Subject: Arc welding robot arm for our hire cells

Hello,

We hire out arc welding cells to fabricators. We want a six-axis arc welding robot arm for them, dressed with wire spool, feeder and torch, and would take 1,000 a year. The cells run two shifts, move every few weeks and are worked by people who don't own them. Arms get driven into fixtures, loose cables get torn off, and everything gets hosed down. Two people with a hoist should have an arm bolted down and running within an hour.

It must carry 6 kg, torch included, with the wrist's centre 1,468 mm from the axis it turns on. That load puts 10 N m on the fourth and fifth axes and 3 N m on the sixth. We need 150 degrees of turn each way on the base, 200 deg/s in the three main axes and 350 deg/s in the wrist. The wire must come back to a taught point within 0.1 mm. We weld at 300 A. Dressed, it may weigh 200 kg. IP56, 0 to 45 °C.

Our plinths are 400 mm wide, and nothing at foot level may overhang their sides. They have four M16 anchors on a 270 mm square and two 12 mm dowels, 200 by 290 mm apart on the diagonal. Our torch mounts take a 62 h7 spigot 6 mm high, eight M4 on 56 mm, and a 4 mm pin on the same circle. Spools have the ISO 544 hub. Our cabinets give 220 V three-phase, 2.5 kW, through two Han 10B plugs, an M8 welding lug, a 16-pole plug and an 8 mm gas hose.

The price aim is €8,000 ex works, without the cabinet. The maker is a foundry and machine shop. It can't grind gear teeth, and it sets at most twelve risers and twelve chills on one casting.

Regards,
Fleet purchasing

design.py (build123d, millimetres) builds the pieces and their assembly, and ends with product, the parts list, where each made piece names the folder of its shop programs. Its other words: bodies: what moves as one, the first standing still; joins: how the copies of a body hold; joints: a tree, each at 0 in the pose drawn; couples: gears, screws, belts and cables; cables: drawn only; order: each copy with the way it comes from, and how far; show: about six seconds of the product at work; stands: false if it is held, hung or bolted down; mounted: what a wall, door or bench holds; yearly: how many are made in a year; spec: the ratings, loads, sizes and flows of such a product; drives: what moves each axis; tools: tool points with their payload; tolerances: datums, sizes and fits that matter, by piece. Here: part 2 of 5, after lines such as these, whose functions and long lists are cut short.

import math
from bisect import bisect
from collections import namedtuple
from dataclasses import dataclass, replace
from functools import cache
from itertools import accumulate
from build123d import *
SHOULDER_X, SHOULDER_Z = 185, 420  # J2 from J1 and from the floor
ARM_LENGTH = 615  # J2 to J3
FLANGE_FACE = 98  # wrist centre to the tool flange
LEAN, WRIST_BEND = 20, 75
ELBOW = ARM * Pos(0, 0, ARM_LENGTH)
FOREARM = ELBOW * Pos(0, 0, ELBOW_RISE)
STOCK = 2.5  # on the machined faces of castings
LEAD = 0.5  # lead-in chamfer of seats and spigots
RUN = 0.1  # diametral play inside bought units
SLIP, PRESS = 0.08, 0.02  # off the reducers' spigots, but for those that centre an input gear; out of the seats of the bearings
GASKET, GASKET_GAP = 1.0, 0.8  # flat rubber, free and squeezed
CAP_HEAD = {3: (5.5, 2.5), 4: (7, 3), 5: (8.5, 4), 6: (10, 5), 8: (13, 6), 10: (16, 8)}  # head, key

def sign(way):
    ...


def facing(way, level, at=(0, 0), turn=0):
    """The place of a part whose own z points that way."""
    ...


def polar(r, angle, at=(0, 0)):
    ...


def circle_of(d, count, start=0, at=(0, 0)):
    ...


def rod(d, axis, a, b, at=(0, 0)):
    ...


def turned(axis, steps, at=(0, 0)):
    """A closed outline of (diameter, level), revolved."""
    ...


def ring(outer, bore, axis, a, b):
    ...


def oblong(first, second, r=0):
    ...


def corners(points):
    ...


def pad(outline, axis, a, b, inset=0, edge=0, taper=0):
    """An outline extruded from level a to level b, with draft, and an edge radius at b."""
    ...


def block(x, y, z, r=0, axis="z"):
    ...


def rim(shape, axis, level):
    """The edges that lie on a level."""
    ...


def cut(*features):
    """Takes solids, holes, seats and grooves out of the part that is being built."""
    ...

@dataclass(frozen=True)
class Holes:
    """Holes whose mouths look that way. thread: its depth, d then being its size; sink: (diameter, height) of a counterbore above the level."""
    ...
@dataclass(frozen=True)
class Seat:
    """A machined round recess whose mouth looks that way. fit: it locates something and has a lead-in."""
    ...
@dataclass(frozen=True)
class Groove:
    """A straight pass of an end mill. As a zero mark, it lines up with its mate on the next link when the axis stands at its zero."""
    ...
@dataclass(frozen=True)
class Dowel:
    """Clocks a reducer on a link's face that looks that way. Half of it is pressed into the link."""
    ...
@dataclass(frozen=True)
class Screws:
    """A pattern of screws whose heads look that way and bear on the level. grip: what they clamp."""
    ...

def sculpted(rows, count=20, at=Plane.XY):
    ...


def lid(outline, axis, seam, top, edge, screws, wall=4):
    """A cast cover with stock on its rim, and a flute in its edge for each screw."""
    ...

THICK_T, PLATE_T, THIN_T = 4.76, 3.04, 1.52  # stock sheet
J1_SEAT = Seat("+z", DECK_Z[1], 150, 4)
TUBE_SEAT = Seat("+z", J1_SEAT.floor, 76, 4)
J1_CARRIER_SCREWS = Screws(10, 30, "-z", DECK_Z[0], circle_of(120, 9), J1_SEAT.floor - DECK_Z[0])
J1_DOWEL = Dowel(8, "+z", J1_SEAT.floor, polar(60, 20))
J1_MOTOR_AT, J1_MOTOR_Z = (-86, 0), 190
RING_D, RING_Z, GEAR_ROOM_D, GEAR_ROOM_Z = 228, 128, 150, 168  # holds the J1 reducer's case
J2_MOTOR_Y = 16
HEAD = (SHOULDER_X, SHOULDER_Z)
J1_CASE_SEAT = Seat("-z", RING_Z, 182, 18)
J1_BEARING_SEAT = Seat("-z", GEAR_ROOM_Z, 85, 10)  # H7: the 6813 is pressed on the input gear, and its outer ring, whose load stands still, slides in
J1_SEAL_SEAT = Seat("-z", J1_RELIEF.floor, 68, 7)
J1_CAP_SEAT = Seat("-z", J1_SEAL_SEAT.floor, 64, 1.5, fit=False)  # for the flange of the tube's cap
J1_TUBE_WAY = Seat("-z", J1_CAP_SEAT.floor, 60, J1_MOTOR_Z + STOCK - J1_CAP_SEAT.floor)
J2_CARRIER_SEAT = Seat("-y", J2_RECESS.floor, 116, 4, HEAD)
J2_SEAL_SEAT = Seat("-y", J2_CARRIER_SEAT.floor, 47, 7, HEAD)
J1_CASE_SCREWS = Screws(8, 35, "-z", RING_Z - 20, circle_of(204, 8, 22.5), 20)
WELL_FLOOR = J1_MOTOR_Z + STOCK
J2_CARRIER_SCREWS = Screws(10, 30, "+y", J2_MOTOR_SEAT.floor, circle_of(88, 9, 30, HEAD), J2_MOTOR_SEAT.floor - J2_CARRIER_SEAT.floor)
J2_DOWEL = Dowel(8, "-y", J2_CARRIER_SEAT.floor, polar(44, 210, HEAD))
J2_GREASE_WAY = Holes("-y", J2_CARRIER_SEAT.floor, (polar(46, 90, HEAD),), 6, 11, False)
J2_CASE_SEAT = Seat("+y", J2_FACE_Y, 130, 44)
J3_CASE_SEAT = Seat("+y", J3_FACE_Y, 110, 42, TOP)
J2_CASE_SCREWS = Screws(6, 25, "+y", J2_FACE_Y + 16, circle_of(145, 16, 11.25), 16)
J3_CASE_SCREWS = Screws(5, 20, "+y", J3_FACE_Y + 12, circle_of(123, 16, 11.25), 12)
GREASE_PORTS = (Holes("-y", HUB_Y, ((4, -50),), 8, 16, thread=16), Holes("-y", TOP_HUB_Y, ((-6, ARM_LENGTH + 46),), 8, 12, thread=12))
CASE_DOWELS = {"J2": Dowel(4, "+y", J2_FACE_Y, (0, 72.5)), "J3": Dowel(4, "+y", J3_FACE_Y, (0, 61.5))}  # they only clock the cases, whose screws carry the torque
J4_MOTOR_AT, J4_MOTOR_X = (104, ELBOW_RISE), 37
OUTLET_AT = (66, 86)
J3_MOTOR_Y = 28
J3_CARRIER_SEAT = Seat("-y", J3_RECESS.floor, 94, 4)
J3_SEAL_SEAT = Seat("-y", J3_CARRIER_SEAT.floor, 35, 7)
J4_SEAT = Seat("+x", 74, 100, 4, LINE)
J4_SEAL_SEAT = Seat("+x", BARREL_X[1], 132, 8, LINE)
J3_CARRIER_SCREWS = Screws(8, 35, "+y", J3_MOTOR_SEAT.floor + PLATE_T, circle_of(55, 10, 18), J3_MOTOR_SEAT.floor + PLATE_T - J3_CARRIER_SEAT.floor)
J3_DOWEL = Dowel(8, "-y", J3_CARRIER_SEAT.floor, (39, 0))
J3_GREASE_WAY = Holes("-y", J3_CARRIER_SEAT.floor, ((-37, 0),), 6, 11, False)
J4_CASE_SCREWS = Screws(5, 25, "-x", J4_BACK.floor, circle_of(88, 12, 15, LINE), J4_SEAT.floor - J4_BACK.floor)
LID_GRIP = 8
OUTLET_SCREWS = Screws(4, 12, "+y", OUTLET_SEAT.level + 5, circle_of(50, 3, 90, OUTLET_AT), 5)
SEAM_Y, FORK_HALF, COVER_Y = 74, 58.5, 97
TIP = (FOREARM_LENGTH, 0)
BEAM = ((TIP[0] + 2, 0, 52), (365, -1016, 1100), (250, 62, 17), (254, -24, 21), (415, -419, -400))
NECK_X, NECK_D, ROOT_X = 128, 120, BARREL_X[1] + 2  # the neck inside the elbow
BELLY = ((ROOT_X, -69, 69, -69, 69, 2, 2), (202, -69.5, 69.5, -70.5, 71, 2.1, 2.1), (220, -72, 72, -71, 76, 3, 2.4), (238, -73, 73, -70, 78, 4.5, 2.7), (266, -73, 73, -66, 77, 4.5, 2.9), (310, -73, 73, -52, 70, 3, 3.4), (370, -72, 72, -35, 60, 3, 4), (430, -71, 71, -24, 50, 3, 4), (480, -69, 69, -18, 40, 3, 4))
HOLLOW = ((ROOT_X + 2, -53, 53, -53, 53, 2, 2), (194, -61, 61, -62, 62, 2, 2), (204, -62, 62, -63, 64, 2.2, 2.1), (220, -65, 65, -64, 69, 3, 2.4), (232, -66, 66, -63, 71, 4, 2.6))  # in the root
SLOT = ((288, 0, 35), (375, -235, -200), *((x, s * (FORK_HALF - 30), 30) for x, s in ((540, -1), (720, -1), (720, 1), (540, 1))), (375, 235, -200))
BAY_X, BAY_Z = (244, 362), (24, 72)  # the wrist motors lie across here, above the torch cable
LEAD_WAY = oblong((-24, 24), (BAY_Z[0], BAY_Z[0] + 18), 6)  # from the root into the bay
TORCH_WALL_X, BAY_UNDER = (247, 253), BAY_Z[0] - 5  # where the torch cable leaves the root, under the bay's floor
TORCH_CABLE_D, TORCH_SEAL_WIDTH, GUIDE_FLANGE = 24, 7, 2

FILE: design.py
TORCH_SEAT = Seat("-x", TORCH_WALL_X[0] - TORCH_SEAL_WIDTH, 35, TORCH_SEAL_WIDTH + GUIDE_FLANGE)
TORCH_GUIDE = Seat("-x", TORCH_SEAT.floor, 30, 8)
WEAR_SLEEVE_X, WEAR_SLEEVE_T, NECK_RELIEF = (ROOT_X - 13, ROOT_X - 1), 0.28, 0.4  # the J4 seal's hard track
MARK_LUG_ANGLE, MARK_LUG_Y = 15, (-62, -72)  # on the fork's right tip
WRIST_MOTOR_Y, WRIST_MOTORS = 66, {1: (278, 46), -1: (325, 46)}  # left: J5, right: J6
PLATE_SCREW_X = 33
COVER_POINTS = ((611, 49), (490, 68), (368, 76), (246, 71), (248, -35), (371, -13), (499, -19), (586, -35), (682, -6))
COVER_SCREWS = {s: Screws(4, 16, "+y" if s > 0 else "-y", s * (SEAM_Y + LID_GRIP), COVER_POINTS, LID_GRIP) for s in (1, -1)}
PLATE_SCREWS = {s: Screws(4, 12, "+y" if s > 0 else "-y", s * (WRIST_MOTOR_Y + PLATE_T), ((x - 10, z - 31), (x + 10, z - 31), (x + s * (PLATE_SCREW_X - 2), z + 10)), PLATE_T) for s, (x, z) in WRIST_MOTORS.items()}
J4_OUTPUT_SEAT = Seat("-x", NECK_X, 96, 4)
SLEEVE_SEAT = Seat("-x", J4_OUTPUT_SEAT.floor, 84, 4)
J5_RECESS = Seat("+y", SEAM_Y, 81, 8, TIP, False)
J5_SEAT = Seat("+y", J5_RECESS.floor, 64, J5_RECESS.floor - FORK_HALF, TIP)
J5_FLOAT = 1  # the reducer locates the wrist; the outer ring of the 6811 slides in its seat
J5_BEARING_SEAT = Seat("-y", -SEAM_Y, 72, 13 + J5_FLOAT, TIP)
TRUNNION_WAY = Seat("-y", J5_BEARING_SEAT.floor, 67, -J5_BEARING_SEAT.floor - FORK_HALF, TIP, False)
# With J5 bent as drawn and the right cover off, a tommy pin reaches the wrist's eccentric sleeve through a slot in the fork's tip
TOMMY_X = 42.5  # from the J5 axis
FORK_SLOT = Groove("-y", -SEAM_Y, *(polar(9.5, a - WRIST_BEND, polar(TOMMY_X, -WRIST_BEND, TIP)) for a in (-90, 90)), SEAM_Y - FORK_HALF, 6.35)
J4_OUTPUT_SCREWS = Screws(5, 30, "-x", NECK_X - 20, circle_of(110, 12, 15), 20)
J5_CASE_SCREWS = Screws(3, 12, "+y", J5_RECESS.floor + 7, circle_of(73, 10, 10), 7)
J4_DOWEL = Dowel(4, "-x", NECK_X, (0, 55))
FOREARM_MARKS = {"J4": Groove("+y", BELLY[0][2], (ROOT_X - 4, 0), (ROOT_X + 8, 0), 1.5), "J5": Groove("-y", MARK_LUG_Y[1], polar(64, MARK_LUG_ANGLE, TIP), polar(56, MARK_LUG_ANGLE, TIP), 11)}


def motor_plate_outline(side, margin=0):
    x, z = WRIST_MOTORS[side]
    return oblong((x - side * (25 - margin), x + side * (PLATE_SCREW_X + 9 - margin)), (z - 39 + margin, z + 23 - margin), 9)


@cache
def forearm_casting():
    with BuildPart() as forearm:
        add(pad(BEAM, "y", -SEAM_Y - STOCK, SEAM_Y + STOCK))
        add(sculpted(BELLY, 24))
        add(rod(NECK_D + 2 * STOCK, "x", NECK_X - STOCK, ROOT_X + 2))
        bay = block((BAY_X[0] - 6, BAY_X[1] + 6), (-70, 70), (BAY_UNDER, 120), 12, "y")
        cut(pad(SLOT, "z", -120, 120).cut(bay))
        add([pad(((459, s * 63, 10.5), (471, s * 63, 10.5)), "z", 70, 84, edge=1.5) for s in (1, -1)])
        add(pad([(*polar(r, MARK_LUG_ANGLE, TIP), 5) for r in (48, 54)], "y", *MARK_LUG_Y))
        bore = turned("x", [(0, NECK_X - 10), (76, NECK_X - 10), (76, NECK_X + 14), (107, NECK_X + 20), (107, 200), (60, 210), (60, TORCH_WALL_X[0]), (0, TORCH_WALL_X[0])])
        cut(bore.cut(block((HOLLOW[-1][0], 300), (-70, 70), (BAY_UNDER, 120))), sculpted(HOLLOW, 8), block((225, TORCH_WALL_X[0]), (-35, 35), (-56, 8), 14, "x"))
        add(rod(44, "x", TORCH_SEAT.level, TORCH_WALL_X[0] + 2))
        cut(rod(TORCH_GUIDE.d - 2 * STOCK, "x", TORCH_SEAT.level - 10, TORCH_GUIDE.floor + 7))
        cut(block(BAY_X, (-60, 60), BAY_Z, 8, "y"), pad(BEAM, "y", -44, 44, inset=6) & block((BAY_X[0] + 16, BAY_X[1]), (-60, 60), (BAY_Z[1] - 20, 100)), pad(LEAD_WAY, "x", 225, BAY_X[0] + 8))
        wall = pad(SLOT, "z", -120, 120, inset=-6)
        for s in (1, -1):
            x, z = WRIST_MOTORS[s]
            keep = [rod(13, "y", -90, 90, p) for p in COVER_POINTS] + [rod(100, "y", -90, 90, TIP), pad(motor_plate_outline(s), "y", 0, s * (WRIST_MOTOR_Y + STOCK), inset=1)]
            cut(pad(BEAM, "y", s * 42, s * 90, inset=6).cut(wall, *keep), block((x - 26, x + 26), (s * 30, s * 90), (z - 22.5, z + 22.5), 5, "y"))
        cut(rod(J5_SEAT.d - 2 * STOCK, "y", 50, 90, TIP), rod(TRUNNION_WAY.d - 2 * STOCK, "y", -90, -50, TIP))
    return forearm.part


def make_forearm():
    with BuildPart() as forearm:
        add(forearm_casting())
        add(block((NECK_X, 700), (-SEAM_Y, SEAM_Y), (-100, 100)), mode=Mode.INTERSECT)
        cut(rod(136, "x", NECK_X, ROOT_X - 1).cut(rod(NECK_D, "x", NECK_X, ROOT_X)), *(pad(motor_plate_outline(s), "y", s * WRIST_MOTOR_Y, s * 80) for s in (1, -1)))
        cut(ring(NECK_D + 2, NECK_D - NECK_RELIEF, "x", NECK_X, WEAR_SLEEVE_X[0] - 2))
        cut(J4_OUTPUT_SEAT, SLEEVE_SEAT, TORCH_SEAT, TORCH_GUIDE, J5_RECESS, J5_SEAT, J5_BEARING_SEAT, TRUNNION_WAY, FORK_SLOT, J4_DOWEL.reamed(), *FOREARM_MARKS.values())
        cut(J4_OUTPUT_SCREWS.tapped(), J5_CASE_SCREWS.tapped(J5_SEAT.depth).shifted(*TIP), *(s.tapped() for s in (*COVER_SCREWS.values(), *PLATE_SCREWS.values())))
    return forearm.part


@cache
def side_cover_casting(side):
    return lid(BEAM, "y", side * (SEAM_Y + GASKET_GAP), side * COVER_Y, 13, COVER_SCREWS[side])


def side_cover(side):
    with BuildPart() as cover:
        add(side_cover_casting(side))
        cut(block((200, 700), (0, side * (SEAM_Y + GASKET_GAP)), (-100, 100)), COVER_SCREWS[side].clear())
    return cover.part


def make_left_cover():
    return side_cover(1)


def make_right_cover():
    return side_cover(-1)


# ================================================================ wrist housing
WRIST_HALF, WRIST_GAP, WRIST_R = FORK_HALF - 1.5, (-24, 27), 48
WRIST_SIDE = WRIST_HALF - 1.5  # as cast, beside the machined bosses
RING_OUTER, RING_X = 109, (44, 82)
SIDE_SHAFT = (-42, 0)
J5_OUTPUT_SEAT = Seat("+y", WRIST_HALF, 62, 15)
J5_SCREW_ROOM = Seat("-y", WRIST_GAP[1], 62, 6, fit=False)
BEVEL_ROOM = Seat("-y", -WRIST_HALF, 36, 29.5)
J6_BEARING_SEAT = Seat("+x", RING_X[1], 76, 10)
J6_GEAR_ROOM = Seat("+x", J6_BEARING_SEAT.floor, 73, 14, fit=False)
J6_REAR_SEAL_SEAT = Seat("+x", J6_GEAR_ROOM.floor, 60, 5)
J6_CABLE_WAY = Seat("+x", J6_REAR_SEAL_SEAT.floor, 52, J6_REAR_SEAL_SEAT.floor - RING_X[0] - 4, fit=False)
# The side shaft runs in an eccentric sleeve: turned, it sets the play of the spur pair, and slid, that of the bevels
ECCENTRIC = 0.3
SIDE_BORE = Seat("+x", RING_X[1], 20, 68, (SIDE_SHAFT[0], ECCENTRIC))
SLEEVE_SET = Holes("-z", -20, ((33, SIDE_SHAFT[0]),), 6, 11, thread=11, sink=(7, 36))  # from below, so its key passes between the fork's tips
# A 2 mm pin swings through 40 degrees in this slot, where the sleeve's holes are 30 apart, and slides 1.4 each way. The gears get their grease there too
TOMMY_WAY = Groove("-y", -WRIST_SIDE, *((TOMMY_X, ECCENTRIC + s * 3.6) for s in (-1, 1)), 6, 4.763)
J5_OUTPUT_SCREWS = Screws(4, 20, "-y", J5_SCREW_ROOM.floor, circle_of(50, 8)[1:], J5_OUTPUT_SEAT.floor - J5_SCREW_ROOM.floor)
J5_DOWEL = Dowel(4, "+y", J5_OUTPUT_SEAT.floor, (25, 0))
DRIVER_WAYS = Holes("-y", -WRIST_HALF, J5_OUTPUT_SCREWS.points, 7.5, WRIST_HALF + WRIST_GAP[0])  # these screws pass straight through
TRUNNION_SCREWS = Screws(4, 25, "-y", -71.5, circle_of(46, 8, 22.5)[1:-1], 71.5 - WRIST_HALF)
RING_SCREWS = Screws(3, 12, "+x", RING_X[1] + 5, circle_of(100, 8, 22.5), 5)
WRIST_MARK = Groove("-y", -WRIST_SIDE, polar(48, MARK_LUG_ANGLE), polar(64, MARK_LUG_ANGLE), 2)


@cache
def wrist_casting():
    x0, x1 = RING_X
    with BuildPart() as wrist:
        add(pad(((0, 0, WRIST_R), (110, 0, 64)), "y", -WRIST_SIDE, WRIST_SIDE))
        fillet(rim(wrist.part, "y", WRIST_SIDE) + rim(wrist.part, "y", -WRIST_SIDE), 5)
        with BuildSketch():
            with BuildLine():
                Spline((-60, 80), (5, 74), (45, 60), (x1 - 10, RING_OUTER / 2), tangents=((1, 0), (1, 0)))
                Polyline((x1 - 10, RING_OUTER / 2), (x1 + STOCK, RING_OUTER / 2), (x1 + STOCK, 0), (-60, 0), (-60, 80))
            make_face()
        revolve(axis=Axis.X, mode=Mode.INTERSECT)
        cut(pad(oblong((-80, x0), WRIST_GAP, 10), "z", -80, 80))
        add([rod(76, "y", s * 45, s * (WRIST_HALF + STOCK)) for s in (1, -1)])
        cut(rod(J5_SCREW_ROOM.d, "y", WRIST_GAP[1] - 1, J5_SCREW_ROOM.floor), J5_OUTPUT_SEAT.core(), BEVEL_ROOM.core(), rod(46, "x", x0 - 12, x1 + 5), rod(J6_GEAR_ROOM.d - 2 * STOCK, "x", J6_GEAR_ROOM.floor + STOCK, x1 + 5))
    return wrist.part


def make_wrist_housing():
    with BuildPart() as wrist:
        add(wrist_casting())
        add(block((-60, RING_X[1]), (-WRIST_HALF, WRIST_HALF), (-70, 70)), mode=Mode.INTERSECT)
        cut(J5_OUTPUT_SEAT, BEVEL_ROOM, J6_BEARING_SEAT, J6_GEAR_ROOM, J6_REAR_SEAL_SEAT, J6_CABLE_WAY, SIDE_BORE)
        cut(J5_OUTPUT_SCREWS.clear(), J5_DOWEL.reamed(), DRIVER_WAYS, TRUNNION_SCREWS.tapped(), RING_SCREWS.tapped(), SLEEVE_SET, TOMMY_WAY, WRIST_MARK)
    return wrist.part


# ================================================================ gears, pulleys and belts
Gear = namedtuple("Gear", "module teeth shift span backlash")
# Play at the wire's tip: 0.10 from J6 once its two meshes are set, 0.15 from J1 at full reach.
# J1's centres are fixed: of its 0.2 of backlash, 0.13 is left with both seats at their limits, and 0.09 with the wheel's run-out on top. The bearing's slip fit adds 0.02 at most.
J1_BACKLASH, J6_BACKLASH = 0.05, 0.015  # of the module, off each tooth; the teeth are hobbed and hardened but not ground
J1_WHEEL, J1_PINION = Gear(2, 62, 0, (150, 166), J1_BACKLASH), Gear(2, 24, 0, (149, 167), J1_BACKLASH)
J6_WHEEL, J6_PINION = Gear(1, 70, -0.3, (60, 70), J6_BACKLASH), Gear(1, 14, 0.3, (60, 70), J6_BACKLASH)
BEVEL_TEETH, BEVEL_FACE = (15, 25), 4.5  # module 1
Pulley = namedtuple("Pulley", "pitch teeth span")
Profile = namedtuple("Profile", "cord depth bottom tip flare")  # pitch line above the rim, the groove's depth, its two radii, its flanks' angle
HTD = {3: Profile(0.38, 1.2, 0.9, 0.3, 15), 5: Profile(0.57, 2.1, 1.6, 0.5, 6)}  # ISO 13050 H3M and H5M
J4_PULLEY, J4_MOTOR_PULLEY = Pulley(5, 52, (14, 25)), Pulley(5, 32, (14, 25))
BELT_Y = (80, 90)
J5_PULLEY, J5_MOTOR_PULLEY = Pulley(3, 40, BELT_Y), Pulley(3, 25, BELT_Y)
J6_PULLEY, J6_MOTOR_PULLEY = Pulley(3, 75, (-BELT_Y[1], -BELT_Y[0])), Pulley(3, 15, BELT_Y)
BELT_WIDTH = 9


def tip_d(gear):
    return gear.module * (gear.teeth + 2 + 2 * gear.shift)


def flank(module, teeth, shift, backlash, r):
    """Half a tooth's angle at radius r."""
    involute, pressure = lambda a: math.tan(a) - a, math.radians(20)
    base = module * teeth / 2 * math.cos(pressure)
    return math.degrees((math.pi / 2 + 2 * shift * math.tan(pressure) - backlash) / teeth + involute(pressure) - involute(math.acos(min(base / r, 1))))


def toothed(gear, axis, turn=0):
    m, z, shift, span, backlash = gear
    tip = tip_d(gear) / 2
    root = tip - 2.25 * m
    radii = [root + (tip - root) * k / 4 for k in range(5)]
    edges = []
    for k in range(z):
        middle = 360 * (k + turn) / z
        up, down = ([polar(r, middle + side * flank(m, z, shift, backlash, r)) for r in radii[::-side]] for side in (-1, 1))
        edges += [Edge.make_spline(up), Edge.make_three_point_arc(up[-1], polar(tip, middle), down[0]), Edge.make_spline(down),
                  Edge.make_three_point_arc(down[-1], polar(root, middle + 180 / z), polar(root, middle + 360 / z - flank(m, z, shift, backlash, root)))]
    return pad(Face(Wire(edges)), axis, *span)


def rim_d(pulley):
    return round(pulley.pitch * pulley.teeth / math.pi - 2 * HTD[pulley.pitch].cord, 1)


def grooves(pulley):
    """The rim's outline: each groove has a round bottom, flared flanks and two rounded tips."""
    _, depth, bottom, tip, flare = HTD[pulley.pitch]
    low, high = rim_d(pulley) / 2 - depth + bottom, rim_d(pulley) / 2 - tip
    half = flare + math.degrees(math.asin((bottom + tip - low * math.sin(math.radians(flare))) / high))
    return [(*polar(r, 360 * k / pulley.teeth + a), radius) for k in range(pulley.teeth) for r, a, radius in ((high, -half, tip), (low, 0, -bottom), (high, half, tip))]


def grooved(pulley, axis):
    return pad(grooves(pulley), axis, *pulley.span)


def belt(axis, middle, *wheels):
    """Its back and cord; the teeth are left out."""
    circles = [(*at, rim_d(pulley) / 2) for pulley, at in wheels]
    a, b = middle - BELT_WIDTH / 2, middle + BELT_WIDTH / 2
    with BuildPart() as part:
        add(pad(circles, axis, a, b, inset=-0.4 * wheels[0][0].pitch))
        cut(pad(circles, axis, a, b))
    return part.part


def keyway(shaft):
    """Width, and reach from the axis, of a DIN 6885 keyway in the hub."""
    return (5, shaft / 2 + 2.3) if shaft < 17 else (6, shaft / 2 + 2.8)


def keyed_bore(shaft, axis, a, b):
    width, reach = keyway(shaft)
    return [rod(shaft, axis, a, b), pad(oblong((0, reach), (-width / 2, width / 2)), axis, a, b)]


# ================================================================ servo motors: flange face on z = 0, shaft toward -z
Servo = namedtuple("Servo", "flange plate circle hole pilot length shaft reach rotor_d rotor_length grams rating")
SERVOS = {"J1": Servo(110, 12, 130, 9, 95, 138, 19, 40, 58, 50, 6200, "1.5 kW 4.8 N m, brake 24 V 8 N m"),
          "J2": Servo(130, 12, 145, 9, 110, 156, 22, 50, 68, 50, 8400, "2 kW 6.4 N m, brake 24 V 12 N m"),
          "J3": Servo(80, 8, 90, 6.6, 70, 158, 19, 35, 42, 54, 3100, "750 W 2.4 N m, brake 24 V 3.2 N m"),
          "J4": Servo(60, 7, 70, 5.5, 50, 98, 14, 30, 30, 28, 1300, "200 W 0.64 N m, brake 24 V 1.3 N m"),
          "Wrist": Servo(40, 6, 46, 4, 30, 100, 8, 25, 20, 34, 680, "100 W 0.32 N m, brake 24 V 0.35 N m")}
BRAKE_FROM, ENCODER_FROM, FLAT = 0.6, 0.82, 0.5
# Power and encoder plugs: diameter, height of the lead's axis, length of the angled tail (0: straight), and its turn.
Plug = namedtuple("Plug", "d rise tail turn")
PLUGS = {"J1": (Plug(22, 36, 0, 0), Plug(18, 36, 0, 0)), "J2": (Plug(20, 28, 24, -90), Plug(18, 28, 24, -90)), "J3": (Plug(20, 10, 18, -135), Plug(14, 8, 14, 180)),
         "J4": (Plug(16, 14, 0, 0), Plug(12, 14, 0, 0)), "Wrist": (Plug(11, 6, 9, 0), Plug(9, 6, 9, 0))}
DRAW_BOLTS = {"J2": (8, 60, 42), "J3": (6, 90, 77)}  # through the input gear into the shaft's centre hole: size, length, grip


def servo_section(s, shrink=0):
    half, r = s.flange / 2 - shrink, 0.12 * s.flange
    cutoff = 0.1 * s.flange
    return [(sx * (half - a), sy * (half - b), 0.25 * r) for sx, sy in ((1, 1), (-1, 1), (-1, -1), (1, -1)) for a, b in ((0.25 * r, cutoff + 0.25 * r), (cutoff + 0.25 * r, 0.25 * r))[::sx * sy]]


def socket_at(size, which):
    """Mouth of the power (0) or encoder (1) socket; the plug stands on it along z."""
    s, turn = SERVOS[size], PLUGS[size][which].turn
    if s.flange < 50:
        return facing("+z", s.length, (0, 6.5 - 13 * which), turn)
    if s.flange > 100:
        return facing("+x", 0.3 * s.flange, (24 - 48 * which, round(0.91 * s.length)), turn)
    return facing("+x", s.flange / 2 + 4, (0, round(s.length * (0.5, 0.91)[which])), turn)


def plug_nose(plug):
    """Round, with a flat that keys it."""
    return rod(0.7 * plug.d, "z", -5, 0).cut(block((0.27 * plug.d, plug.d), (-plug.d, plug.d), (-6, 1)))


def add_sockets(size, start, end):
    """Those that lie on this stretch of the motor."""
    for which, plug in enumerate(PLUGS[size]):
        mouth, half = socket_at(size, which), plug.d / 2 + 1
        if start < mouth.position.Z < end:
            add(block((-half, half), (-half, half), (-0.2 * SERVOS[size].flange, 0), 2).moved(mouth * Rot(0, 0, -plug.turn)))
            cut(plug_nose(plug).moved(mouth))


@cache
def make_plug(size, which):
    p = PLUGS[size][which]
    with BuildPart() as plug:
        add([plug_nose(p), pad(Face(Wire.make_circle(p.d / 2)), "z", 0, p.rise + p.d / 2 * bool(p.tail), edge=(0.4 if p.tail else 0.2) * p.d)])
        if p.tail:
            add(rod(0.65 * p.d, "x", 0, p.tail, (0, p.rise)))
    return plug.part


def draw_bolt(joint):
    d, length, grip = DRAW_BOLTS[joint]
    return Screws(d, length, "-z", -SERVOS[joint].reach - grip, ((0, 0),), grip)


def servo_flutes(s):
    return [pad(((*polar(s.circle / 2, a), s.hole * 0.85), (*polar(s.circle, a), s.hole * 1.6)), "z", s.plate, s.length) for a in (45, 135, 225, 315)]


@cache
def make_stator(size):
    s = SERVOS[size]
    end, gap = BRAKE_FROM * s.length, s.rotor_d + 1
    with BuildPart() as stator:
        add([pad(servo_section(s), "z", 0, s.plate), pad(servo_section(s, 0.5), "z", s.plate, end), rod(s.pilot, "z", -2.5, 0)])
        cut(*servo_flutes(s), *(rod(s.hole, "z", 0, s.plate, p) for p in circle_of(s.circle, 4, 45)))
        cut(rod(s.shaft + RUN, "z", -3, end), rod(gap, "z", s.plate + 6, s.plate + 6 + s.rotor_length + RUN))
        add_sockets(size, 0, end)
    return stator.part


@cache
def make_rotor(size):
    s = SERVOS[size]
    with BuildPart() as rotor:
        add(turned("z", [(0, -s.reach), (s.shaft - 2 * LEAD, -s.reach), (s.shaft, LEAD - s.reach), (s.shaft, ENCODER_FROM * s.length + 6), (0, ENCODER_FROM * s.length + 6)]))
        add(rod(s.rotor_d, "z", s.plate + 6 + RUN / 2, s.plate + 6 + s.rotor_length + RUN / 2))
        if s.shaft > 10:
            width, reach = keyway(s.shaft)
            add(block((0, reach - 0.3), (-width / 2, width / 2), (2 - s.reach, -8), width / 2 - 0.1, "x"))
        else:
            cut(block((s.shaft / 2 - FLAT, s.shaft), (-s.shaft, s.shaft), (-s.reach, -5)))
        if size in DRAW_BOLTS:
            cut(draw_bolt(size).tapped())
    return rotor.part


@cache
def make_brake(size):
    s = SERVOS[size]
    a, b = BRAKE_FROM * s.length, ENCODER_FROM * s.length
    with BuildPart() as brake:
        add(pad(servo_section(s, 0.1 * s.flange * (s.flange > 100)), "z", a, b))
        cut(*servo_flutes(s), rod(s.shaft + RUN, "z", a, b), ring(0.66 * s.flange, 0.4 * s.flange, "z", a, a + 4))
    return brake.part


@cache
def make_encoder(size):
    s = SERVOS[size]
    a, d = ENCODER_FROM * s.length, s.flange * (0.62 if s.flange > 100 else 0.92)
    with BuildPart() as encoder:
        add(pad(Face(Wire.make_circle(d / 2)), "z", a, s.length, edge=0.06 * s.flange))
        cut(*servo_flutes(s), rod(s.shaft + 4, "z", a, a + 8))
        add_sockets(size, a, s.length + 1)
    return encoder.part


MOTORS = {"J1": facing("+z", J1_MOTOR_Z, J1_MOTOR_AT), "J2": facing("+y", J2_MOTOR_Y, HEAD, 90), "J3": ELBOW * facing("+y", J3_MOTOR_Y),
          "J4": ELBOW * facing("+x", J4_MOTOR_X, J4_MOTOR_AT, -90), "J5": FOREARM * facing("-y", WRIST_MOTOR_Y, WRIST_MOTORS[1], 180), "J6": FOREARM * facing("+y", -WRIST_MOTOR_Y, WRIST_MOTORS[-1])}
WRIST_MOTOR_SCREWS = Screws(4, 8, "-z", -PLATE_T, circle_of(SERVOS["Wrist"].circle, 2, 45), PLATE_T)

# ================================================================ reducers: outer forms only
Cycloidal = namedtuple("Cycloidal", "axis spigot flange carrier bore pinion face back case_screws carrier_screws")
REDUCERS = {"J1": Cycloidal("z", J1_CASE_SEAT.d - SLIP, 222, J1_SEAT.d - SLIP, 65, 65, J1_SEAT.floor, 144, J1_CASE_SCREWS, J1_CARRIER_SCREWS),
            "J2": Cycloidal("y", J2_CASE_SEAT.d - SLIP, 159, J2_CARRIER_SEAT.d, 32, 24, J2_CARRIER_SEAT.floor, J2_CASE_SEAT.floor + 2, J2_CASE_SCREWS, replace(J2_CARRIER_SCREWS, points=circle_of(88, 9, 30))),
            "J3": Cycloidal("y", J3_CASE_SEAT.d - SLIP, 133, J3_CARRIER_SEAT.d, 28, 20, J3_CARRIER_SEAT.floor, J3_CASE_SEAT.floor + 2, J3_CASE_SCREWS, J3_CARRIER_SCREWS)}
CARRIER_PINS = {"J1": J1_DOWEL.slip(), "J2": J2_DOWEL.slip().shifted(-SHOULDER_X, -SHOULDER_Z), "J3": J3_DOWEL.slip()}
# The grease's way through J2 and J3: in at the case's back, round a gallery, and out through the carrier.
GALLERY = 3

GREASE_WAYS = {"J2": (GREASE_PORTS[0], J2_GREASE_WAY.shifted(-SHOULDER_X, -SHOULDER_Z)), "J3": (GREASE_PORTS[1].shifted(0, -ARM_LENGTH), J3_GREASE_WAY)}
RATIOS = {"J1": 32.54, "J2": 105, "J3": 107.66, "J4": 50, "J5": 50}  # with the case held; one less with the carrier held
CENTRE_GEAR_Z = REDUCERS["J1"].back - 30  # J1's hollow input gear comes loose with its reducer, and drops into its lower bearing there
O_RING, GEAR_SHANK = 2.5, 60  # the input gears carry the seals' tracks so far from the motor's face


def into(r):
    return math.copysign(1, r.back - r.face)


def waist(r, play):
    """The carrier's skin, which the case holds by its two main bearings."""
    s, d = into(r), r.carrier + play
    return [(d, r.face + s * (26 - play / 2)), (d - 12, r.face + s * (26 - play / 2)), (d - 12, r.back - s * (14 - play / 2)), (d, r.back - s * (14 - play / 2)), (d, r.back)]


def o_ring_bore(r):
    return round(r.spigot - 1.6 * O_RING)


def o_ring_level(r):
    return r.case_screws.joint + into(r) * 7


def make_case(joint):
    r = REDUCERS[joint]
    s, screws = into(r), r.case_screws
    start, mouth = r.face + s * 8, r.pinion + 3
    with BuildPart() as case:
        add(turned(r.axis, [(r.carrier + RUN, start), *waist(r, RUN)[:-1], (r.carrier + RUN, r.back + s * RUN), (mouth, r.back + s * RUN), (mouth, r.back + s * 1.5), (r.spigot - 2, r.back + s * 1.5), (r.spigot, r.back + s * 0.5),
                             (r.spigot, screws.joint), (r.flange, screws.joint), (r.flange, screws.level), (r.spigot, screws.level), (r.spigot, start)]))
        cut(screws.clear(), ring(r.spigot + 1, o_ring_bore(r), r.axis, o_ring_level(r) - 0.66 * O_RING, o_ring_level(r) + 0.66 * O_RING))
        if joint in GREASE_WAYS:
            cut(CASE_DOWELS[joint].slip(), rod(10, "y", r.back, r.back - 2, GREASE_WAYS[joint][0].points[0]))
    return case.part


def make_carrier(joint):
    r = REDUCERS[joint]
    s = into(r)
    with BuildPart() as carrier:
        add(turned(r.axis, [(r.bore + RUN, r.face), (r.carrier - 1, r.face), (r.carrier, r.face + s * LEAD), *waist(r, 0), (r.bore + RUN, r.back)]))
        cut(r.carrier_screws.tapped(), CARRIER_PINS[joint])
        if joint in GREASE_WAYS:
            outlet = GREASE_WAYS[joint][1]
            cut(rod(r.carrier + 1, "y", r.back, r.back + GALLERY), rod(outlet.d, "y", r.back, r.face, outlet.points[0]), rod(r.bore + 2, "y", r.back, r.face))
        else:
            add(ring(r.bore + 2, TUBE_D + 4, "z", CENTRE_GEAR_Z - 8, CENTRE_GEAR_Z - RUN / 2))  # the centre tube's lower bearing
    return carrier.part


def make_input_gear(joint):
    """In the motor's frame. It is bolted to the shaft and goes in with the motor; the cone opens the seal's lip."""
    r, s, bolt = REDUCERS[joint], SERVOS[joint], draw_bolt(joint)
    tip, cone = bolt.level - bolt.d, -GEAR_SHANK
    with BuildPart() as gear:
        add(turned("z", [(0, tip), (r.pinion - 2, tip), (r.pinion, tip + 1), (r.pinion, cone - 12), (r.bore, cone), (r.bore, -6), (s.shaft + 1, -6), (s.shaft, -6 - LEAD), (0, -6 - LEAD)]))
        cut(*keyed_bore(s.shaft, "z", -s.reach, 0), bolt.clear(bolt.d))
    return gear.part


WHEEL_KEY = (6, 34.5)  # width, and reach of its keyway from the axis


def make_centre_tube():
    r, (low, high), (width, reach) = REDUCERS["J1"], J1_WHEEL.span, WHEEL_KEY
    with BuildPart() as gear:
        add([rod(r.bore, "z", CENTRE_GEAR_Z, J1_BEARING_SEAT.floor), rod(r.bore + 8, "z", low - 3, low)])
        add(block((0, reach - 0.3), (-width / 2, width / 2), (low + 1, high - 1), width / 2 - 0.1, "x"))
        cut(rod(TUBE_D + 3, "z", 100, 200))
    return gear.part


def make_o_ring(joint):
    return Solid.make_torus((o_ring_bore(REDUCERS[joint]) + O_RING) / 2, O_RING / 2)


J4_INPUT_END, J4_BORE = 21, 56
J4_PULLEY_SCREWS = Screws(3, 12, "-x", J4_PULLEY.span[0], circle_of(64, 6), J4_INPUT_END - J4_PULLEY.span[0])
J4_CASE_AT_AXIS = replace(J4_CASE_SCREWS, points=circle_of(88, 12, 15))


def make_j4_circular_spline():
    x0, x1 = J4_SEAT.floor, J4_OUTPUT_SCREWS.level - RUN
    with BuildPart() as spline:
        add(turned("x", [(72 + RUN, x0), (J4_SEAT.d - 1, x0), (J4_SEAT.d, x0 + LEAD), (J4_SEAT.d, x1), (92, x1), (92, 114), (98, 114), (98, 122), (72 + RUN, 122)]))
        cut(rod(81, "x", 96 - RUN / 2, 104 + RUN / 2), J4_CASE_AT_AXIS.tapped())
    return spline.part


def make_j4_flexspline():
    x0, seat = J4_OUTPUT_SCREWS.level, J4_OUTPUT_SEAT
    with BuildPart() as spline:
        add(turned("x", [(92 + RUN, x0), (NECK_D - 2, x0), (NECK_D, x0 + 1), (NECK_D, NECK_X), (seat.d, NECK_X), (seat.d, seat.floor), (J4_BORE, seat.floor), (J4_BORE, 122 + RUN / 2), (98 + RUN, 122 + RUN / 2), (98 + RUN, 114 - RUN / 2), (92 + RUN, 114 - RUN / 2)]))
        cut(J4_OUTPUT_SCREWS.clear(), J4_DOWEL.slip())
    return spline.part


def make_j4_wave_generator():
    with BuildPart() as generator:
        add([ring(72, J4_BORE, "x", J4_INPUT_END, 121), ring(80, 70, "x", 96, 104)])
        cut(J4_PULLEY_SCREWS.tapped())
    return generator.part


J5_SHAFT_D = 10


def make_j5_case():
    y0, y1 = FORK_HALF + 0.5, J5_CASE_SCREWS.level
    with BuildPart() as case:
        add(turned("y", [(50 + RUN, y0), (J5_SEAT.d, y0), (J5_SEAT.d, J5_SEAT.level), (80, J5_SEAT.level), (80, y1), (J5_SHAFT_D + RUN, y1), (J5_SHAFT_D + RUN, 71 + RUN / 2), (56 + RUN, 71 + RUN / 2), (56 + RUN, 64 - RUN / 2), (50 + RUN, 64 - RUN / 2)]))
        cut(J5_CASE_SCREWS.clear())
    return case.part


def make_j5_output():
    y0 = J5_OUTPUT_SEAT.floor
    with BuildPart() as output:
        add(turned("y", [(0, y0), (J5_OUTPUT_SEAT.d - 1, y0), (J5_OUTPUT_SEAT.d, y0 + LEAD), (J5_OUTPUT_SEAT.d, FORK_HALF), (50, FORK_HALF), (50, 64), (56, 64), (56, 71), (J5_SHAFT_D + RUN, 71), (J5_SHAFT_D + RUN, 58 + RUN / 2), (41, 58 + RUN / 2), (41, 50 - RUN / 2), (0, 50 - RUN / 2)]))
        cut(J5_OUTPUT_SCREWS.tapped(), J5_DOWEL.slip())
    return output.part


def make_j5_wave_generator():
    with BuildPart() as generator:
        add([rod(40, "y", 50, 58), rod(J5_SHAFT_D, "y", 58, BELT_Y[1])])
        cut(block((J5_SHAFT_D / 2 - FLAT, 10), (BELT_Y[0] - 1, 100), (-10, 10)))
    return generator.part


# ================================================================ bearings, seals and screws: along z
LIP_GRIP, SEAL_GRIP = 0.5, 0.25  # of a lip on its track, and of a rubber rim in its seat
INNER_RINGS = {"688": 10.6, "6900": 13.8}
BEARINGS = {"688": (8, 16, 5), "6900": (10, 22, 6), "6811": (55, 72, 9), "6813": (65, 85, 10), "RA6008": (60, 76, 8)}
SEALS = {"J1 seal": (54, J1_SEAL_SEAT), "J2 seal": (32, J2_SEAL_SEAT), "J3 seal": (28, J3_SEAL_SEAT), "J4 seal": (NECK_D, J4_SEAL_SEAT), "J6 rear seal": (50, J6_REAR_SEAL_SEAT), "J6 front seal": (66, Seat("+x", 90.5, 76, 5)),
         "Torch cable seal": (TORCH_CABLE_D, replace(TORCH_SEAT, depth=TORCH_SEAL_WIDTH))}


@cache
def make_race(size, outer):
    bore, outside, width = BEARINGS[size]
    if middle := INNER_RINGS.get(size):
        return ring(outside, middle + RUN, "z", 0, width) if outer else ring(middle, bore, "z", 0, width)
    middle, play = (bore + outside) / 2, RUN * outer
    track = [(middle + play, 0), (middle + play, 0.3 * width - play / 2), (middle + 3 + play, width / 2), (middle + play, 0.7 * width + play / 2), (middle + play, width)]
    return turned("z", [*track, ((bore, outside)[outer], width), ((bore, outside)[outer], 0)])


def make_seal(name):
    """Drawn free."""
    track, seat = SEALS[name]
    shaft, d, w = track - LIP_GRIP, seat.d + SEAL_GRIP, seat.depth
    return turned("z", [(d, 0), (d, w), (d - 3, w), (d - 3, 1.5), (shaft + 3, 1.5), (shaft + 3, w - 1), (shaft, w - 1), (shaft, w - 2.5), (shaft + 1, 0)])


def make_wear_sleeve():
    return ring(NECK_D + 2 * WEAR_SLEEVE_T, NECK_D - 2 * PRESS, "x", *WEAR_SLEEVE_X)


@cache
def make_pin(d, length):
    return turned("z", [(0, 0), (0.8 * d, 0), (d, 0.1 * d), (d, length - 0.1 * d), (0.8 * d, length), (0, length)])


def make_flange_pin():
    """Shank toward +z; the head's two lands lie on x."""
    (d, length), (along, across), (shank, end) = FLANGE_PIN_HEAD, DIAMOND, FLANGE_PIN_SHANK
    with BuildPart() as locator:
        add(turned("z", [(0, -length), (d - 2 * LEAD, -length), (d, 2 * LEAD - length), (d, 0), (0, 0)]))
        add(pad(corners(((along, 0), (0, across), (-along, 0), (0, -across))), "z", -length, 0), mode=Mode.INTERSECT)
        add(turned("z", [(0, 0), (shank, 0), (shank, end - LEAD), (shank - 2 * LEAD, end), (0, end)]))
    return locator.part


def seated(seat):
    return facing(seat.way, seat.floor, seat.at)


def hexagon(across, a, b):
    return pad(corners(circle_of(across / math.cos(math.pi / 6), 6)), "z", a, b)


@cache
def make_screw(kind, d, length):
    head, key = CAP_HEAD[d]
    tip = [(0, -length), (0.77 * d, -length), (d, 0.12 * d - length), (d, 0)]
    top, key = {"ISO4762": ([(head, 0), (head, 0.9 * d), (0.9 * head, d), (0, d)], key), "ISO4026": ([(0, 0)], d / 2),
                "ISO7380": ([(1.9 * d, 0), (1.9 * d, 0.1 * d), (1.6 * d, 0.3 * d), (0.85 * d, 0.55 * d), (0, 0.55 * d)], 0.62 * d)}[kind]
    with BuildPart() as screw:
        add(turned("z", tip + top))
        cut(hexagon(key, top[-1][1] - 0.5 * d, top[-1][1]))
    return screw.part


TUBE_D, TUBE_BORE = 54, 48
TUBE_O_RING, TUBE_REBATE, TUBE_TOP = (71, 2), (70.6, TUBE_SEAT.floor + 1.6), J1_CAP_SEAT.level - 1  # the ring is squeezed 20% and keeps the grease out of the base; the top ends under the cap
TUBE_STEPS = [(TUBE_BORE + 2, TUBE_SEAT.floor), (TUBE_REBATE[0], TUBE_SEAT.floor), TUBE_REBATE, (TUBE_SEAT.d - 0.1, TUBE_REBATE[1]), (TUBE_SEAT.d - 0.1, TUBE_SEAT.level), (TUBE_D, TUBE_SEAT.level), (TUBE_D, TUBE_TOP - 2), (TUBE_D - 2, TUBE_TOP),
              (TUBE_BORE + 2, TUBE_TOP), (TUBE_BORE, TUBE_TOP - 1), (TUBE_BORE, TUBE_SEAT.floor + 1)]
# The cap is pressed into the turret with sealant and turns with it. It roofs the tube and the J1 seal, and holds the lines' rubber block above the well's floor.
CAP_D, CAP_BORE, CAP_LEDGE, CAP_BLOCK_Z = J1_TUBE_WAY.d + 0.05, 54, TUBE_BORE, (189, 197)
CAP_FOOT, CAP_TOP = J1_CAP_SEAT.level + 0.1, CAP_BLOCK_Z[1]
CAP_STEPS = [(CAP_LEDGE + 2, CAP_FOOT), (J1_CAP_SEAT.d - 0.2, CAP_FOOT), (J1_CAP_SEAT.d - 0.2, J1_CAP_SEAT.floor), (CAP_D, J1_CAP_SEAT.floor), (CAP_D, WELL_FLOOR + LEAD), (J1_TUBE_WAY.d - 1, WELL_FLOOR + 2), (J1_TUBE_WAY.d - 1, CAP_TOP),
             (CAP_BORE + 2, CAP_TOP), (CAP_BORE, CAP_TOP - 1), (CAP_BORE, CAP_BLOCK_Z[0]), (CAP_LEDGE, CAP_BLOCK_Z[0]), (CAP_LEDGE, CAP_FOOT + 1)]
# The torch cable's bush holds it within 0.15 of the axis, where the seal's lip grips by 0.25. Its mouth is flared for the bow in the fork.
GUIDE_D, GUIDE_BORE, GUIDE_X = TORCH_GUIDE.d + 0.09, TORCH_CABLE_D + 0.3, (TORCH_WALL_X[0], TORCH_WALL_X[0] + 16)
GUIDE_STEPS = [(GUIDE_BORE + 1, GUIDE_X[0]), (TORCH_SEAT.d - 0.2, GUIDE_X[0]), (TORCH_SEAT.d - 0.2, TORCH_SEAT.floor), (GUIDE_D, TORCH_SEAT.floor), (GUIDE_D, GUIDE_X[1] - 2), (TORCH_GUIDE.d - 1, GUIDE_X[1]),
               (GUIDE_BORE + 2, GUIDE_X[1]), (GUIDE_BORE, GUIDE_X[1] - 4), (GUIDE_BORE, GUIDE_X[0] + LEAD)]
SLEEVE_STEPS = [(51, 4), (54, 4), (55, 4.5), (55, SLEEVE_SEAT.level), (SLEEVE_SEAT.d - 0.2, SLEEVE_SEAT.level), (SLEEVE_SEAT.d - 0.2, SLEEVE_SEAT.floor - LEAD), (SLEEVE_SEAT.d - 1.2, SLEEVE_SEAT.floor), (52, SLEEVE_SEAT.floor), (50, SLEEVE_SEAT.floor - 1), (50, 4.5)]
PINION_HUB = (36, 181)
PINION_STEPS = [(20, J1_PINION.span[0]), (tip_d(J1_PINION), J1_PINION.span[0]), (tip_d(J1_PINION), J1_PINION.span[1]), (PINION_HUB[0], J1_PINION.span[1]), PINION_HUB, (20, PINION_HUB[1]), (19, PINION_HUB[1] - LEAD), (19, J1_PINION.span[0] + LEAD)]
WHEEL_BORE, WHEEL_HUB = REDUCERS["J1"].bore - 2 * PRESS, 73
WHEEL_STEPS = [(66, J1_WHEEL.span[0]), (tip_d(J1_WHEEL), J1_WHEEL.span[0]), (tip_d(J1_WHEEL), J1_WHEEL.span[1]), (WHEEL_HUB, J1_WHEEL.span[1]), (WHEEL_HUB, GEAR_ROOM_Z), (66, GEAR_ROOM_Z), (WHEEL_BORE, GEAR_ROOM_Z - LEAD), (WHEEL_BORE, J1_WHEEL.span[0] + LEAD)]
PINION_SET = Holes("+x", PINION_HUB[0] / 2, ((0, 175),), 5, 7, thread=7)
J4_PULLEY_STEPS = [(J4_BORE + 1, J4_PULLEY.span[0]), (rim_d(J4_PULLEY), J4_PULLEY.span[0]), (rim_d(J4_PULLEY), J4_PULLEY.span[1]), (73, J4_PULLEY.span[1]), (72, J4_PULLEY.span[1] - LEAD), (72, J4_INPUT_END), (J4_BORE + 1, J4_INPUT_END)]
J5_PULLEY_STEPS = [(11, BELT_Y[0]), (rim_d(J5_PULLEY), BELT_Y[0]), (rim_d(J5_PULLEY), BELT_Y[1]), (J5_SHAFT_D, BELT_Y[1]), (J5_SHAFT_D, BELT_Y[0] + LEAD)]
J5_PULLEY_SET = Holes("+x", rim_d(J5_PULLEY) / 2, ((sum(BELT_Y) / 2, 0),), 4, 15, thread=15)
SHAFT_HEAD = (-81, -85.5)
J6_PULLEY_SCREWS = Screws(3, 8, "-y", -89, circle_of(16, 4, 45), 3.5, "ISO7380")
J6_PULLEY_STEPS = [(33, -BELT_Y[0]), (rim_d(J6_PULLEY), -BELT_Y[0]), (rim_d(J6_PULLEY), -BELT_Y[1]), (26, -BELT_Y[1]), (26, J6_PULLEY_SCREWS.level), (10, J6_PULLEY_SCREWS.level), (10, SHAFT_HEAD[1]), (24, SHAFT_HEAD[1]),
                   (24, SHAFT_HEAD[0] - LEAD), (25, SHAFT_HEAD[0]), (33, SHAFT_HEAD[0])]
# Two 6900 carry the input shaft. At J6's peak the inner one takes 630 N, half of its static rating.
INPUT_BEARINGS_Y, TRUNNION_END, NOSE_END = (-62, -74), -76, -80
JOURNAL, INPUT_JOURNAL, TRUNNION_D = 8.005, 10.005, 55 + PRESS  # k5 for a 688 and a 6900, m5 for the 6811
SMALL_SEAT, INPUT_SEAT = 16.03, 22.03  # for a 688 and a 6900: the outer ring slips in to its shoulder, and retaining compound keeps it from creeping
INPUT_SHAFT_STEPS = [(0, -51.5), (5, -51.5), (6, -52), (6, INPUT_BEARINGS_Y[0]), (9, INPUT_BEARINGS_Y[0]), (INPUT_JOURNAL, INPUT_BEARINGS_Y[0] - LEAD), (INPUT_JOURNAL, NOSE_END), (13, NOSE_END), (13, SHAFT_HEAD[0]),
                     (23.98, SHAFT_HEAD[0]), (23.98, SHAFT_HEAD[1] + LEAD), (23, SHAFT_HEAD[1]), (0, SHAFT_HEAD[1])]
TRUNNION_STEPS = [(24, -54), (35, -54), (35.98, -54.5), (35.98, -WRIST_HALF), (54, -WRIST_HALF), (TRUNNION_D, -WRIST_HALF - LEAD), (TRUNNION_D, -70), (60, -70), (60, TRUNNION_END), (30, TRUNNION_END), (30, NOSE_END),
                  (23, NOSE_END), (INPUT_SEAT, NOSE_END + LEAD), (INPUT_SEAT, INPUT_BEARINGS_Y[1]), (19, INPUT_BEARINGS_Y[1]), (19, INPUT_BEARINGS_Y[0] - 6), (INPUT_SEAT, INPUT_BEARINGS_Y[0] - 6), (INPUT_SEAT, INPUT_BEARINGS_Y[0]), (24, INPUT_BEARINGS_Y[0] + 1)]
# A coiled spring pin crosses each bevel gear's hub and shaft; at J6's peak they are sheared with 280 and 350 N.
PINION_PIN, WHEEL_PIN = Holes("+z", 3, ((0, -59),), 2, 6), Holes("-y", -4, ((12.5, 0),), 2.5, 8)
PIN_WAY = Holes("+z", 27.5, PINION_PIN.points, 2.5, 17)  # in the trunnion, for that pin and its punch
PLUG_HEAD = (3.6, 1)  # of the plug that closes it, between the 6811 and the housing's cheek
SIDE_BEARINGS_X, SIDE_END = (20, 53), 58
SIDE_SHAFT_STEPS = [(0, 6), (7, 6), (JOURNAL, 6.5), (JOURNAL, SIDE_END), (10, SIDE_END), (10, J6_PINION.span[0]), (tip_d(J6_PINION), J6_PINION.span[0]), (tip_d(J6_PINION), J6_PINION.span[1]), (0, J6_PINION.span[1])]
# The eccentric sleeve: its outside, and its bores, which lie off that axis.
ECCENTRIC_D = SIDE_BORE.d - 0.02
ECCENTRIC_OUTSIDE = [(0, SIDE_BEARINGS_X[0]), (ECCENTRIC_D - 1, SIDE_BEARINGS_X[0]), (ECCENTRIC_D, SIDE_BEARINGS_X[0] + LEAD), (ECCENTRIC_D, SIDE_END), (0, SIDE_END)]
ECCENTRIC_BORES = [(0, SIDE_BEARINGS_X[0]), (16.6, SIDE_BEARINGS_X[0]), (SMALL_SEAT, SIDE_BEARINGS_X[0] + 0.3), (SMALL_SEAT, SIDE_BEARINGS_X[0] + 5), (13.5, SIDE_BEARINGS_X[0] + 5),
                   (13.5, SIDE_BEARINGS_X[1]), (SMALL_SEAT, SIDE_BEARINGS_X[1]), (SMALL_SEAT, SIDE_END - 0.3), (16.6, SIDE_END), (0, SIDE_END)]
TOMMY_HOLE, TOMMY_TURNS = Holes("-y", -SIDE_BORE.d / 2, ((TOMMY_X, 0),), 2, 4), (-60, -30, 0, 30, 60)
BEVEL_END = 16  # of the bevel wheel's hub; the ring behind it is faced to take out the shaft's end play
BEVEL_RING_STEPS = [(8.1, BEVEL_END), (10.5, BEVEL_END), (10.5, SIDE_BEARINGS_X[0]), (8.1, SIDE_BEARINGS_X[0])]
TOOL_BORE, J6_BEARING_X = 44, J6_BEARING_SEAT.floor
J6_GEAR_STEPS = [(TOOL_BORE + 2, 52), (48, 52), (50, 53), (50, J6_WHEEL.span[0]), (tip_d(J6_WHEEL), J6_WHEEL.span[0]), (tip_d(J6_WHEEL), J6_WHEEL.span[1]), (65, J6_WHEEL.span[1]), (65, J6_BEARING_X), (60, J6_BEARING_X), (60, 74.5), (59, 75), (TOOL_BORE, 75), (TOOL_BORE, 53)]
TOOL_SPIGOT, TOOL_SPIGOT_BAND = 61.98, [-0.01, 0.02]  # 62 h7
TRACK_LEAD = 2  # the cone in front of the seal's track opens the lip, which goes on spring side first
FLANGE_STEPS = [(TOOL_BORE, 75.2), (59, 75.2), (60, 75.7), (60, J6_BEARING_X + 8), (66, J6_BEARING_X + 8), (66, FLANGE_FACE - 6 - TRACK_LEAD), (66 - TRACK_LEAD, FLANGE_FACE - 6), (TOOL_SPIGOT, FLANGE_FACE - 6), (TOOL_SPIGOT, FLANGE_FACE - 0.3), (61.4, FLANGE_FACE), (TOOL_BORE, FLANGE_FACE)]
FLANGE_SCREWS = Screws(3, 25, "+x", FLANGE_FACE - 3.5, tuple(polar(26, a) for a in (0, 45, 135, 180, 225, 270, 315)), FLANGE_FACE - 3.5 - 75)
FLANGE_SINKS = replace(FLANGE_SCREWS.clear(), sink=(6, 5))
TOOL_SCREWS = Screws(4, 16, "+x", FLANGE_FACE + 8.5, circle_of(56, 8, 22.5), 8.5)
TOOL_PIN = Holes("+x", FLANGE_FACE, ((0, 28),), 4, 8, False, reamed=True)
FRONT_SEAL = SEALS["J6 front seal"][1]  # the seal's spring side faces the gears' grease, and its back lies flush with the ring
RING_GAP = 0.3  # filled with sealant: the ring stands off the housing, so that its screws clamp the bearing's split outer ring
OUTER_RING_STEPS = [(71, J6_BEARING_X + 8), (75, J6_BEARING_X + 8), (75.96, J6_BEARING_X + 8.5), (75.96, RING_X[1] + RING_GAP), (RING_OUTER, RING_X[1] + RING_GAP), (RING_OUTER, 89), (RING_OUTER - 2, 90), (90, 90), (88, FRONT_SEAL.level), (77, FRONT_SEAL.level), (76, FRONT_SEAL.level - LEAD), (76, FRONT_SEAL.floor), (71, FRONT_SEAL.floor)]
RING_FLUTES = [Groove("+x", 90, (1.18 * y, 1.18 * z), (y, z), 90 - RING_SCREWS.level, 6.35) for y, z in RING_SCREWS.points]
RING_MARK, ADAPTER_MARK = Groove("+x", 90, (0, 58), (0, 47), 1), Groove("-x", FLANGE_FACE - 5.5, (0, 48), (0, 44.5), 7)
ADAPTER_X = (FLANGE_FACE - 5.5, 112, 126)
ADAPTER_STEPS = [(63, ADAPTER_X[0]), (84, ADAPTER_X[0]), (88, ADAPTER_X[0] + 2), (88, ADAPTER_X[1]), (79.9, ADAPTER_X[1]), (79.9, ADAPTER_X[2] - 1), (78, ADAPTER_X[2]), (67, ADAPTER_X[2]), (67, TOOL_SCREWS.level), (TOOL_BORE, TOOL_SCREWS.level), (TOOL_BORE, FLANGE_FACE), (62, FLANGE_FACE), (62, ADAPTER_X[0] + LEAD)]
# Its shoulder and the floor of the flange's hole shut it in.
FLANGE_PIN_SHANK, FLANGE_PIN_HEAD, DIAMOND = (3, 8), (TOOL_PIN.d - 0.02, TOOL_PIN.depth - 0.5), (3.4, 1.75)  # diameters and lengths; half diagonals
ADAPTER_PIN = Holes("-x", FLANGE_FACE, TOOL_PIN.points, FLANGE_PIN_SHANK[0] - PRESS, TOOL_SCREWS.grip, reamed=True)
TORCH_SCREWS = {way: Screws(4, 10, way, sign(way) * 43, ((119, 0),), 3, "ISO7380") for way in ("+y", "-y", "+z", "-z")}
OUTLET_HOLES = replace(OUTLET_SCREWS, level=OUTLET_SCREWS.grip).clear().shifted(-OUTLET_AT[0], -OUTLET_AT[1])
OUTLET_STEPS = [(26, -6), (29.6, -6), (29.6, 0), (64, 0), (64, 3.5), (61, 5), (36, 5), (32, 12), (26, 12), (24, 10), (24, -5)]


def make_cable_tube():
    with BuildPart() as tube:
        add(turned("z", TUBE_STEPS))
    return tube.part


def make_tube_cap():
    with BuildPart() as cap:
        add(turned("z", CAP_STEPS))
    return cap.part


def make_guide_bush():
    with BuildPart() as bush:
        add(turned("x", GUIDE_STEPS))
    return bush.part


def make_cable_sleeve():
    with BuildPart() as sleeve:
        add(turned("x", SLEEVE_STEPS))
    return sleeve.part


def make_j1_pinion():
    with BuildPart() as pinion:
        add(turned("z", PINION_STEPS))
        cut(rod(60, "z", *J1_PINION.span).cut(toothed(J1_PINION, "z")))
        cut(keyed_bore(19, "z", 140, 190)[1], PINION_SET)
    return pinion.part


def make_j1_wheel():
    width, reach = WHEEL_KEY
    with BuildPart() as wheel:
        add(turned("z", WHEEL_STEPS))
        cut(rod(140, "z", *J1_WHEEL.span).cut(toothed(J1_WHEEL, "z")))
        cut(block((0, reach), (-width / 2, width / 2), (J1_WHEEL.span[0], GEAR_ROOM_Z)))
    return wheel.part


def toothed_pulley(steps, pulley, axis, *holes):
    with BuildPart() as part:
        add(turned(axis, [(d + 2 * (d == rim_d(pulley)), level) for d, level in steps]))
        add(grooved(pulley, axis), mode=Mode.INTERSECT)
        cut(*holes)
    return part.part


def make_j4_pulley():
    return toothed_pulley(J4_PULLEY_STEPS, J4_PULLEY, "x", J4_PULLEY_SCREWS.clear())


def make_j5_pulley():
    return toothed_pulley(J5_PULLEY_STEPS, J5_PULLEY, "y", J5_PULLEY_SET)


def make_j6_pulley():
    return toothed_pulley(J6_PULLEY_STEPS, J6_PULLEY, "y", J6_PULLEY_SCREWS.clear())


def make_input_shaft():
    with BuildPart() as shaft:
        add(turned("y", INPUT_SHAFT_STEPS))
        cut(PINION_PIN, J6_PULLEY_SCREWS.tapped(SHAFT_HEAD[0] - SHAFT_HEAD[1]))
    return shaft.part


def make_trunnion():
    with BuildPart() as trunnion:
        add(turned("y", TRUNNION_STEPS))
        cut(TRUNNION_SCREWS.clear(6), PIN_WAY)
    return trunnion.part


def make_side_shaft():
    with BuildPart() as shaft:
        add(turned("x", SIDE_SHAFT_STEPS))
        cut(rod(20, "x", *J6_PINION.span).cut(toothed(J6_PINION, "x")), WHEEL_PIN)
    return shaft.part


def make_eccentric_sleeve():
    with BuildPart() as sleeve:
        add(turned("x", ECCENTRIC_OUTSIDE))
        cut(turned("x", ECCENTRIC_BORES, (0, -ECCENTRIC)), *(hole.moved(Rot(a, 0, 0)) for a in TOMMY_TURNS for hole in TOMMY_HOLE.solids()))
    return sleeve.part


def make_bevel_ring():
    with BuildPart() as spacer:
        add(turned("x", BEVEL_RING_STEPS))
    return spacer.part


def make_j6_gear():
    with BuildPart() as gear:
        add(turned("x", J6_GEAR_STEPS))
        cut(rod(80, "x", *J6_WHEEL.span).cut(toothed(J6_WHEEL, "x", 0.5)), FLANGE_SCREWS.tapped())
    return gear.part


def make_tool_flange():
    with BuildPart() as flange:
        add(turned("x", FLANGE_STEPS))
        cut(FLANGE_SINKS, TOOL_SCREWS.tapped(), TOOL_PIN)
    return flange.part


def make_outer_ring():
    with BuildPart() as outer:
        add(turned("x", OUTER_RING_STEPS))
        cut(RING_SCREWS.clear(), *RING_FLUTES, RING_MARK)
    return outer.part


def make_torch_adapter():
    with BuildPart() as adapter:
        add(turned("x", ADAPTER_STEPS))
        cut(TOOL_SCREWS.clear(), ADAPTER_PIN, ADAPTER_MARK, *(s.tapped(8) for s in TORCH_SCREWS.values()))
    return adapter.part


def make_lead_outlet():
    with BuildPart() as outlet:
        add(turned("y", OUTLET_STEPS))
        cut(OUTLET_HOLES)
    return outlet.part


# ================================================================ bought drive parts
def make_bevel(which):
    """Apex at the origin, hub toward +z, cross pin along x."""
    teeth, mate = BEVEL_TEETH[which], BEVEL_TEETH[1 - which]
    cone, reach = math.atan2(teeth, mate), math.hypot(teeth, mate) / 2
    virtual, toe = teeth / math.cos(cone), 1 - BEVEL_FACE / reach
    heel = lambda h: (teeth / 2 + h * math.cos(cone), mate / 2 - h * math.sin(cone))
    heights = (-1.5, -0.6, 0, 0.5, 0.95)
    half = [(heel(h), math.radians(flank(1, virtual, 0, J6_BACKLASH, virtual / 2 + h)) * (virtual / 2 + h)) for h in heights]
    outline = [Vector(r, w, z) for (r, z), w in half] + [Vector(r, -w, z) for (r, z), w in half[::-1]]
    tooth = Solid.make_loft([Wire.make_polygon([p * toe for p in outline]), Wire.make_polygon(outline)], True)
    (r, z), (hub, end, bore, pin, level) = heel(-1.3), BEVEL_HUBS[which]
    with BuildPart() as gear:
        add(turned("z", [(bore, z * toe), (2 * r * toe, z * toe), (2 * r, z), (hub, z + 0.3), (hub, end - 0.2), (hub - 0.4, end), (bore, end)]))
        add([tooth.moved(Rot(0, 0, 360 * (k + BEVEL_PHASE[which]) / teeth)) for k in range(teeth)])
        cut(rod(pin, "x", -hub, hub, (0, level)))
    return gear.part


def make_bevel_pin(which):
    hub, _, _, d, _ = BEVEL_HUBS[which]
    return ring(d + 2 * PRESS, 0.4 * d, "x", -hub / 2, hub / 2)


# Hub, its end, bore, cross pin and its level.
BEVEL_HUBS = ((12, SIDE_SHAFT[0] - INPUT_BEARINGS_Y[0], 6, PINION_PIN.d, SIDE_SHAFT[0] - PINION_PIN.points[0][1]), (14, BEVEL_END, 8, WHEEL_PIN.d, WHEEL_PIN.points[0][0]))
BEVEL_PHASE = (0.25, 0.5)
MOTOR_PULLEYS = {"J4": (J4_MOTOR_PULLEY, "J4", (12, 23), (24, 31), 26), "J5": (J5_MOTOR_PULLEY, "Wrist", (14, 24), (6, 13), 16), "J6": (J6_MOTOR_PULLEY, "Wrist", (14, 24), (6, 13), 16)}
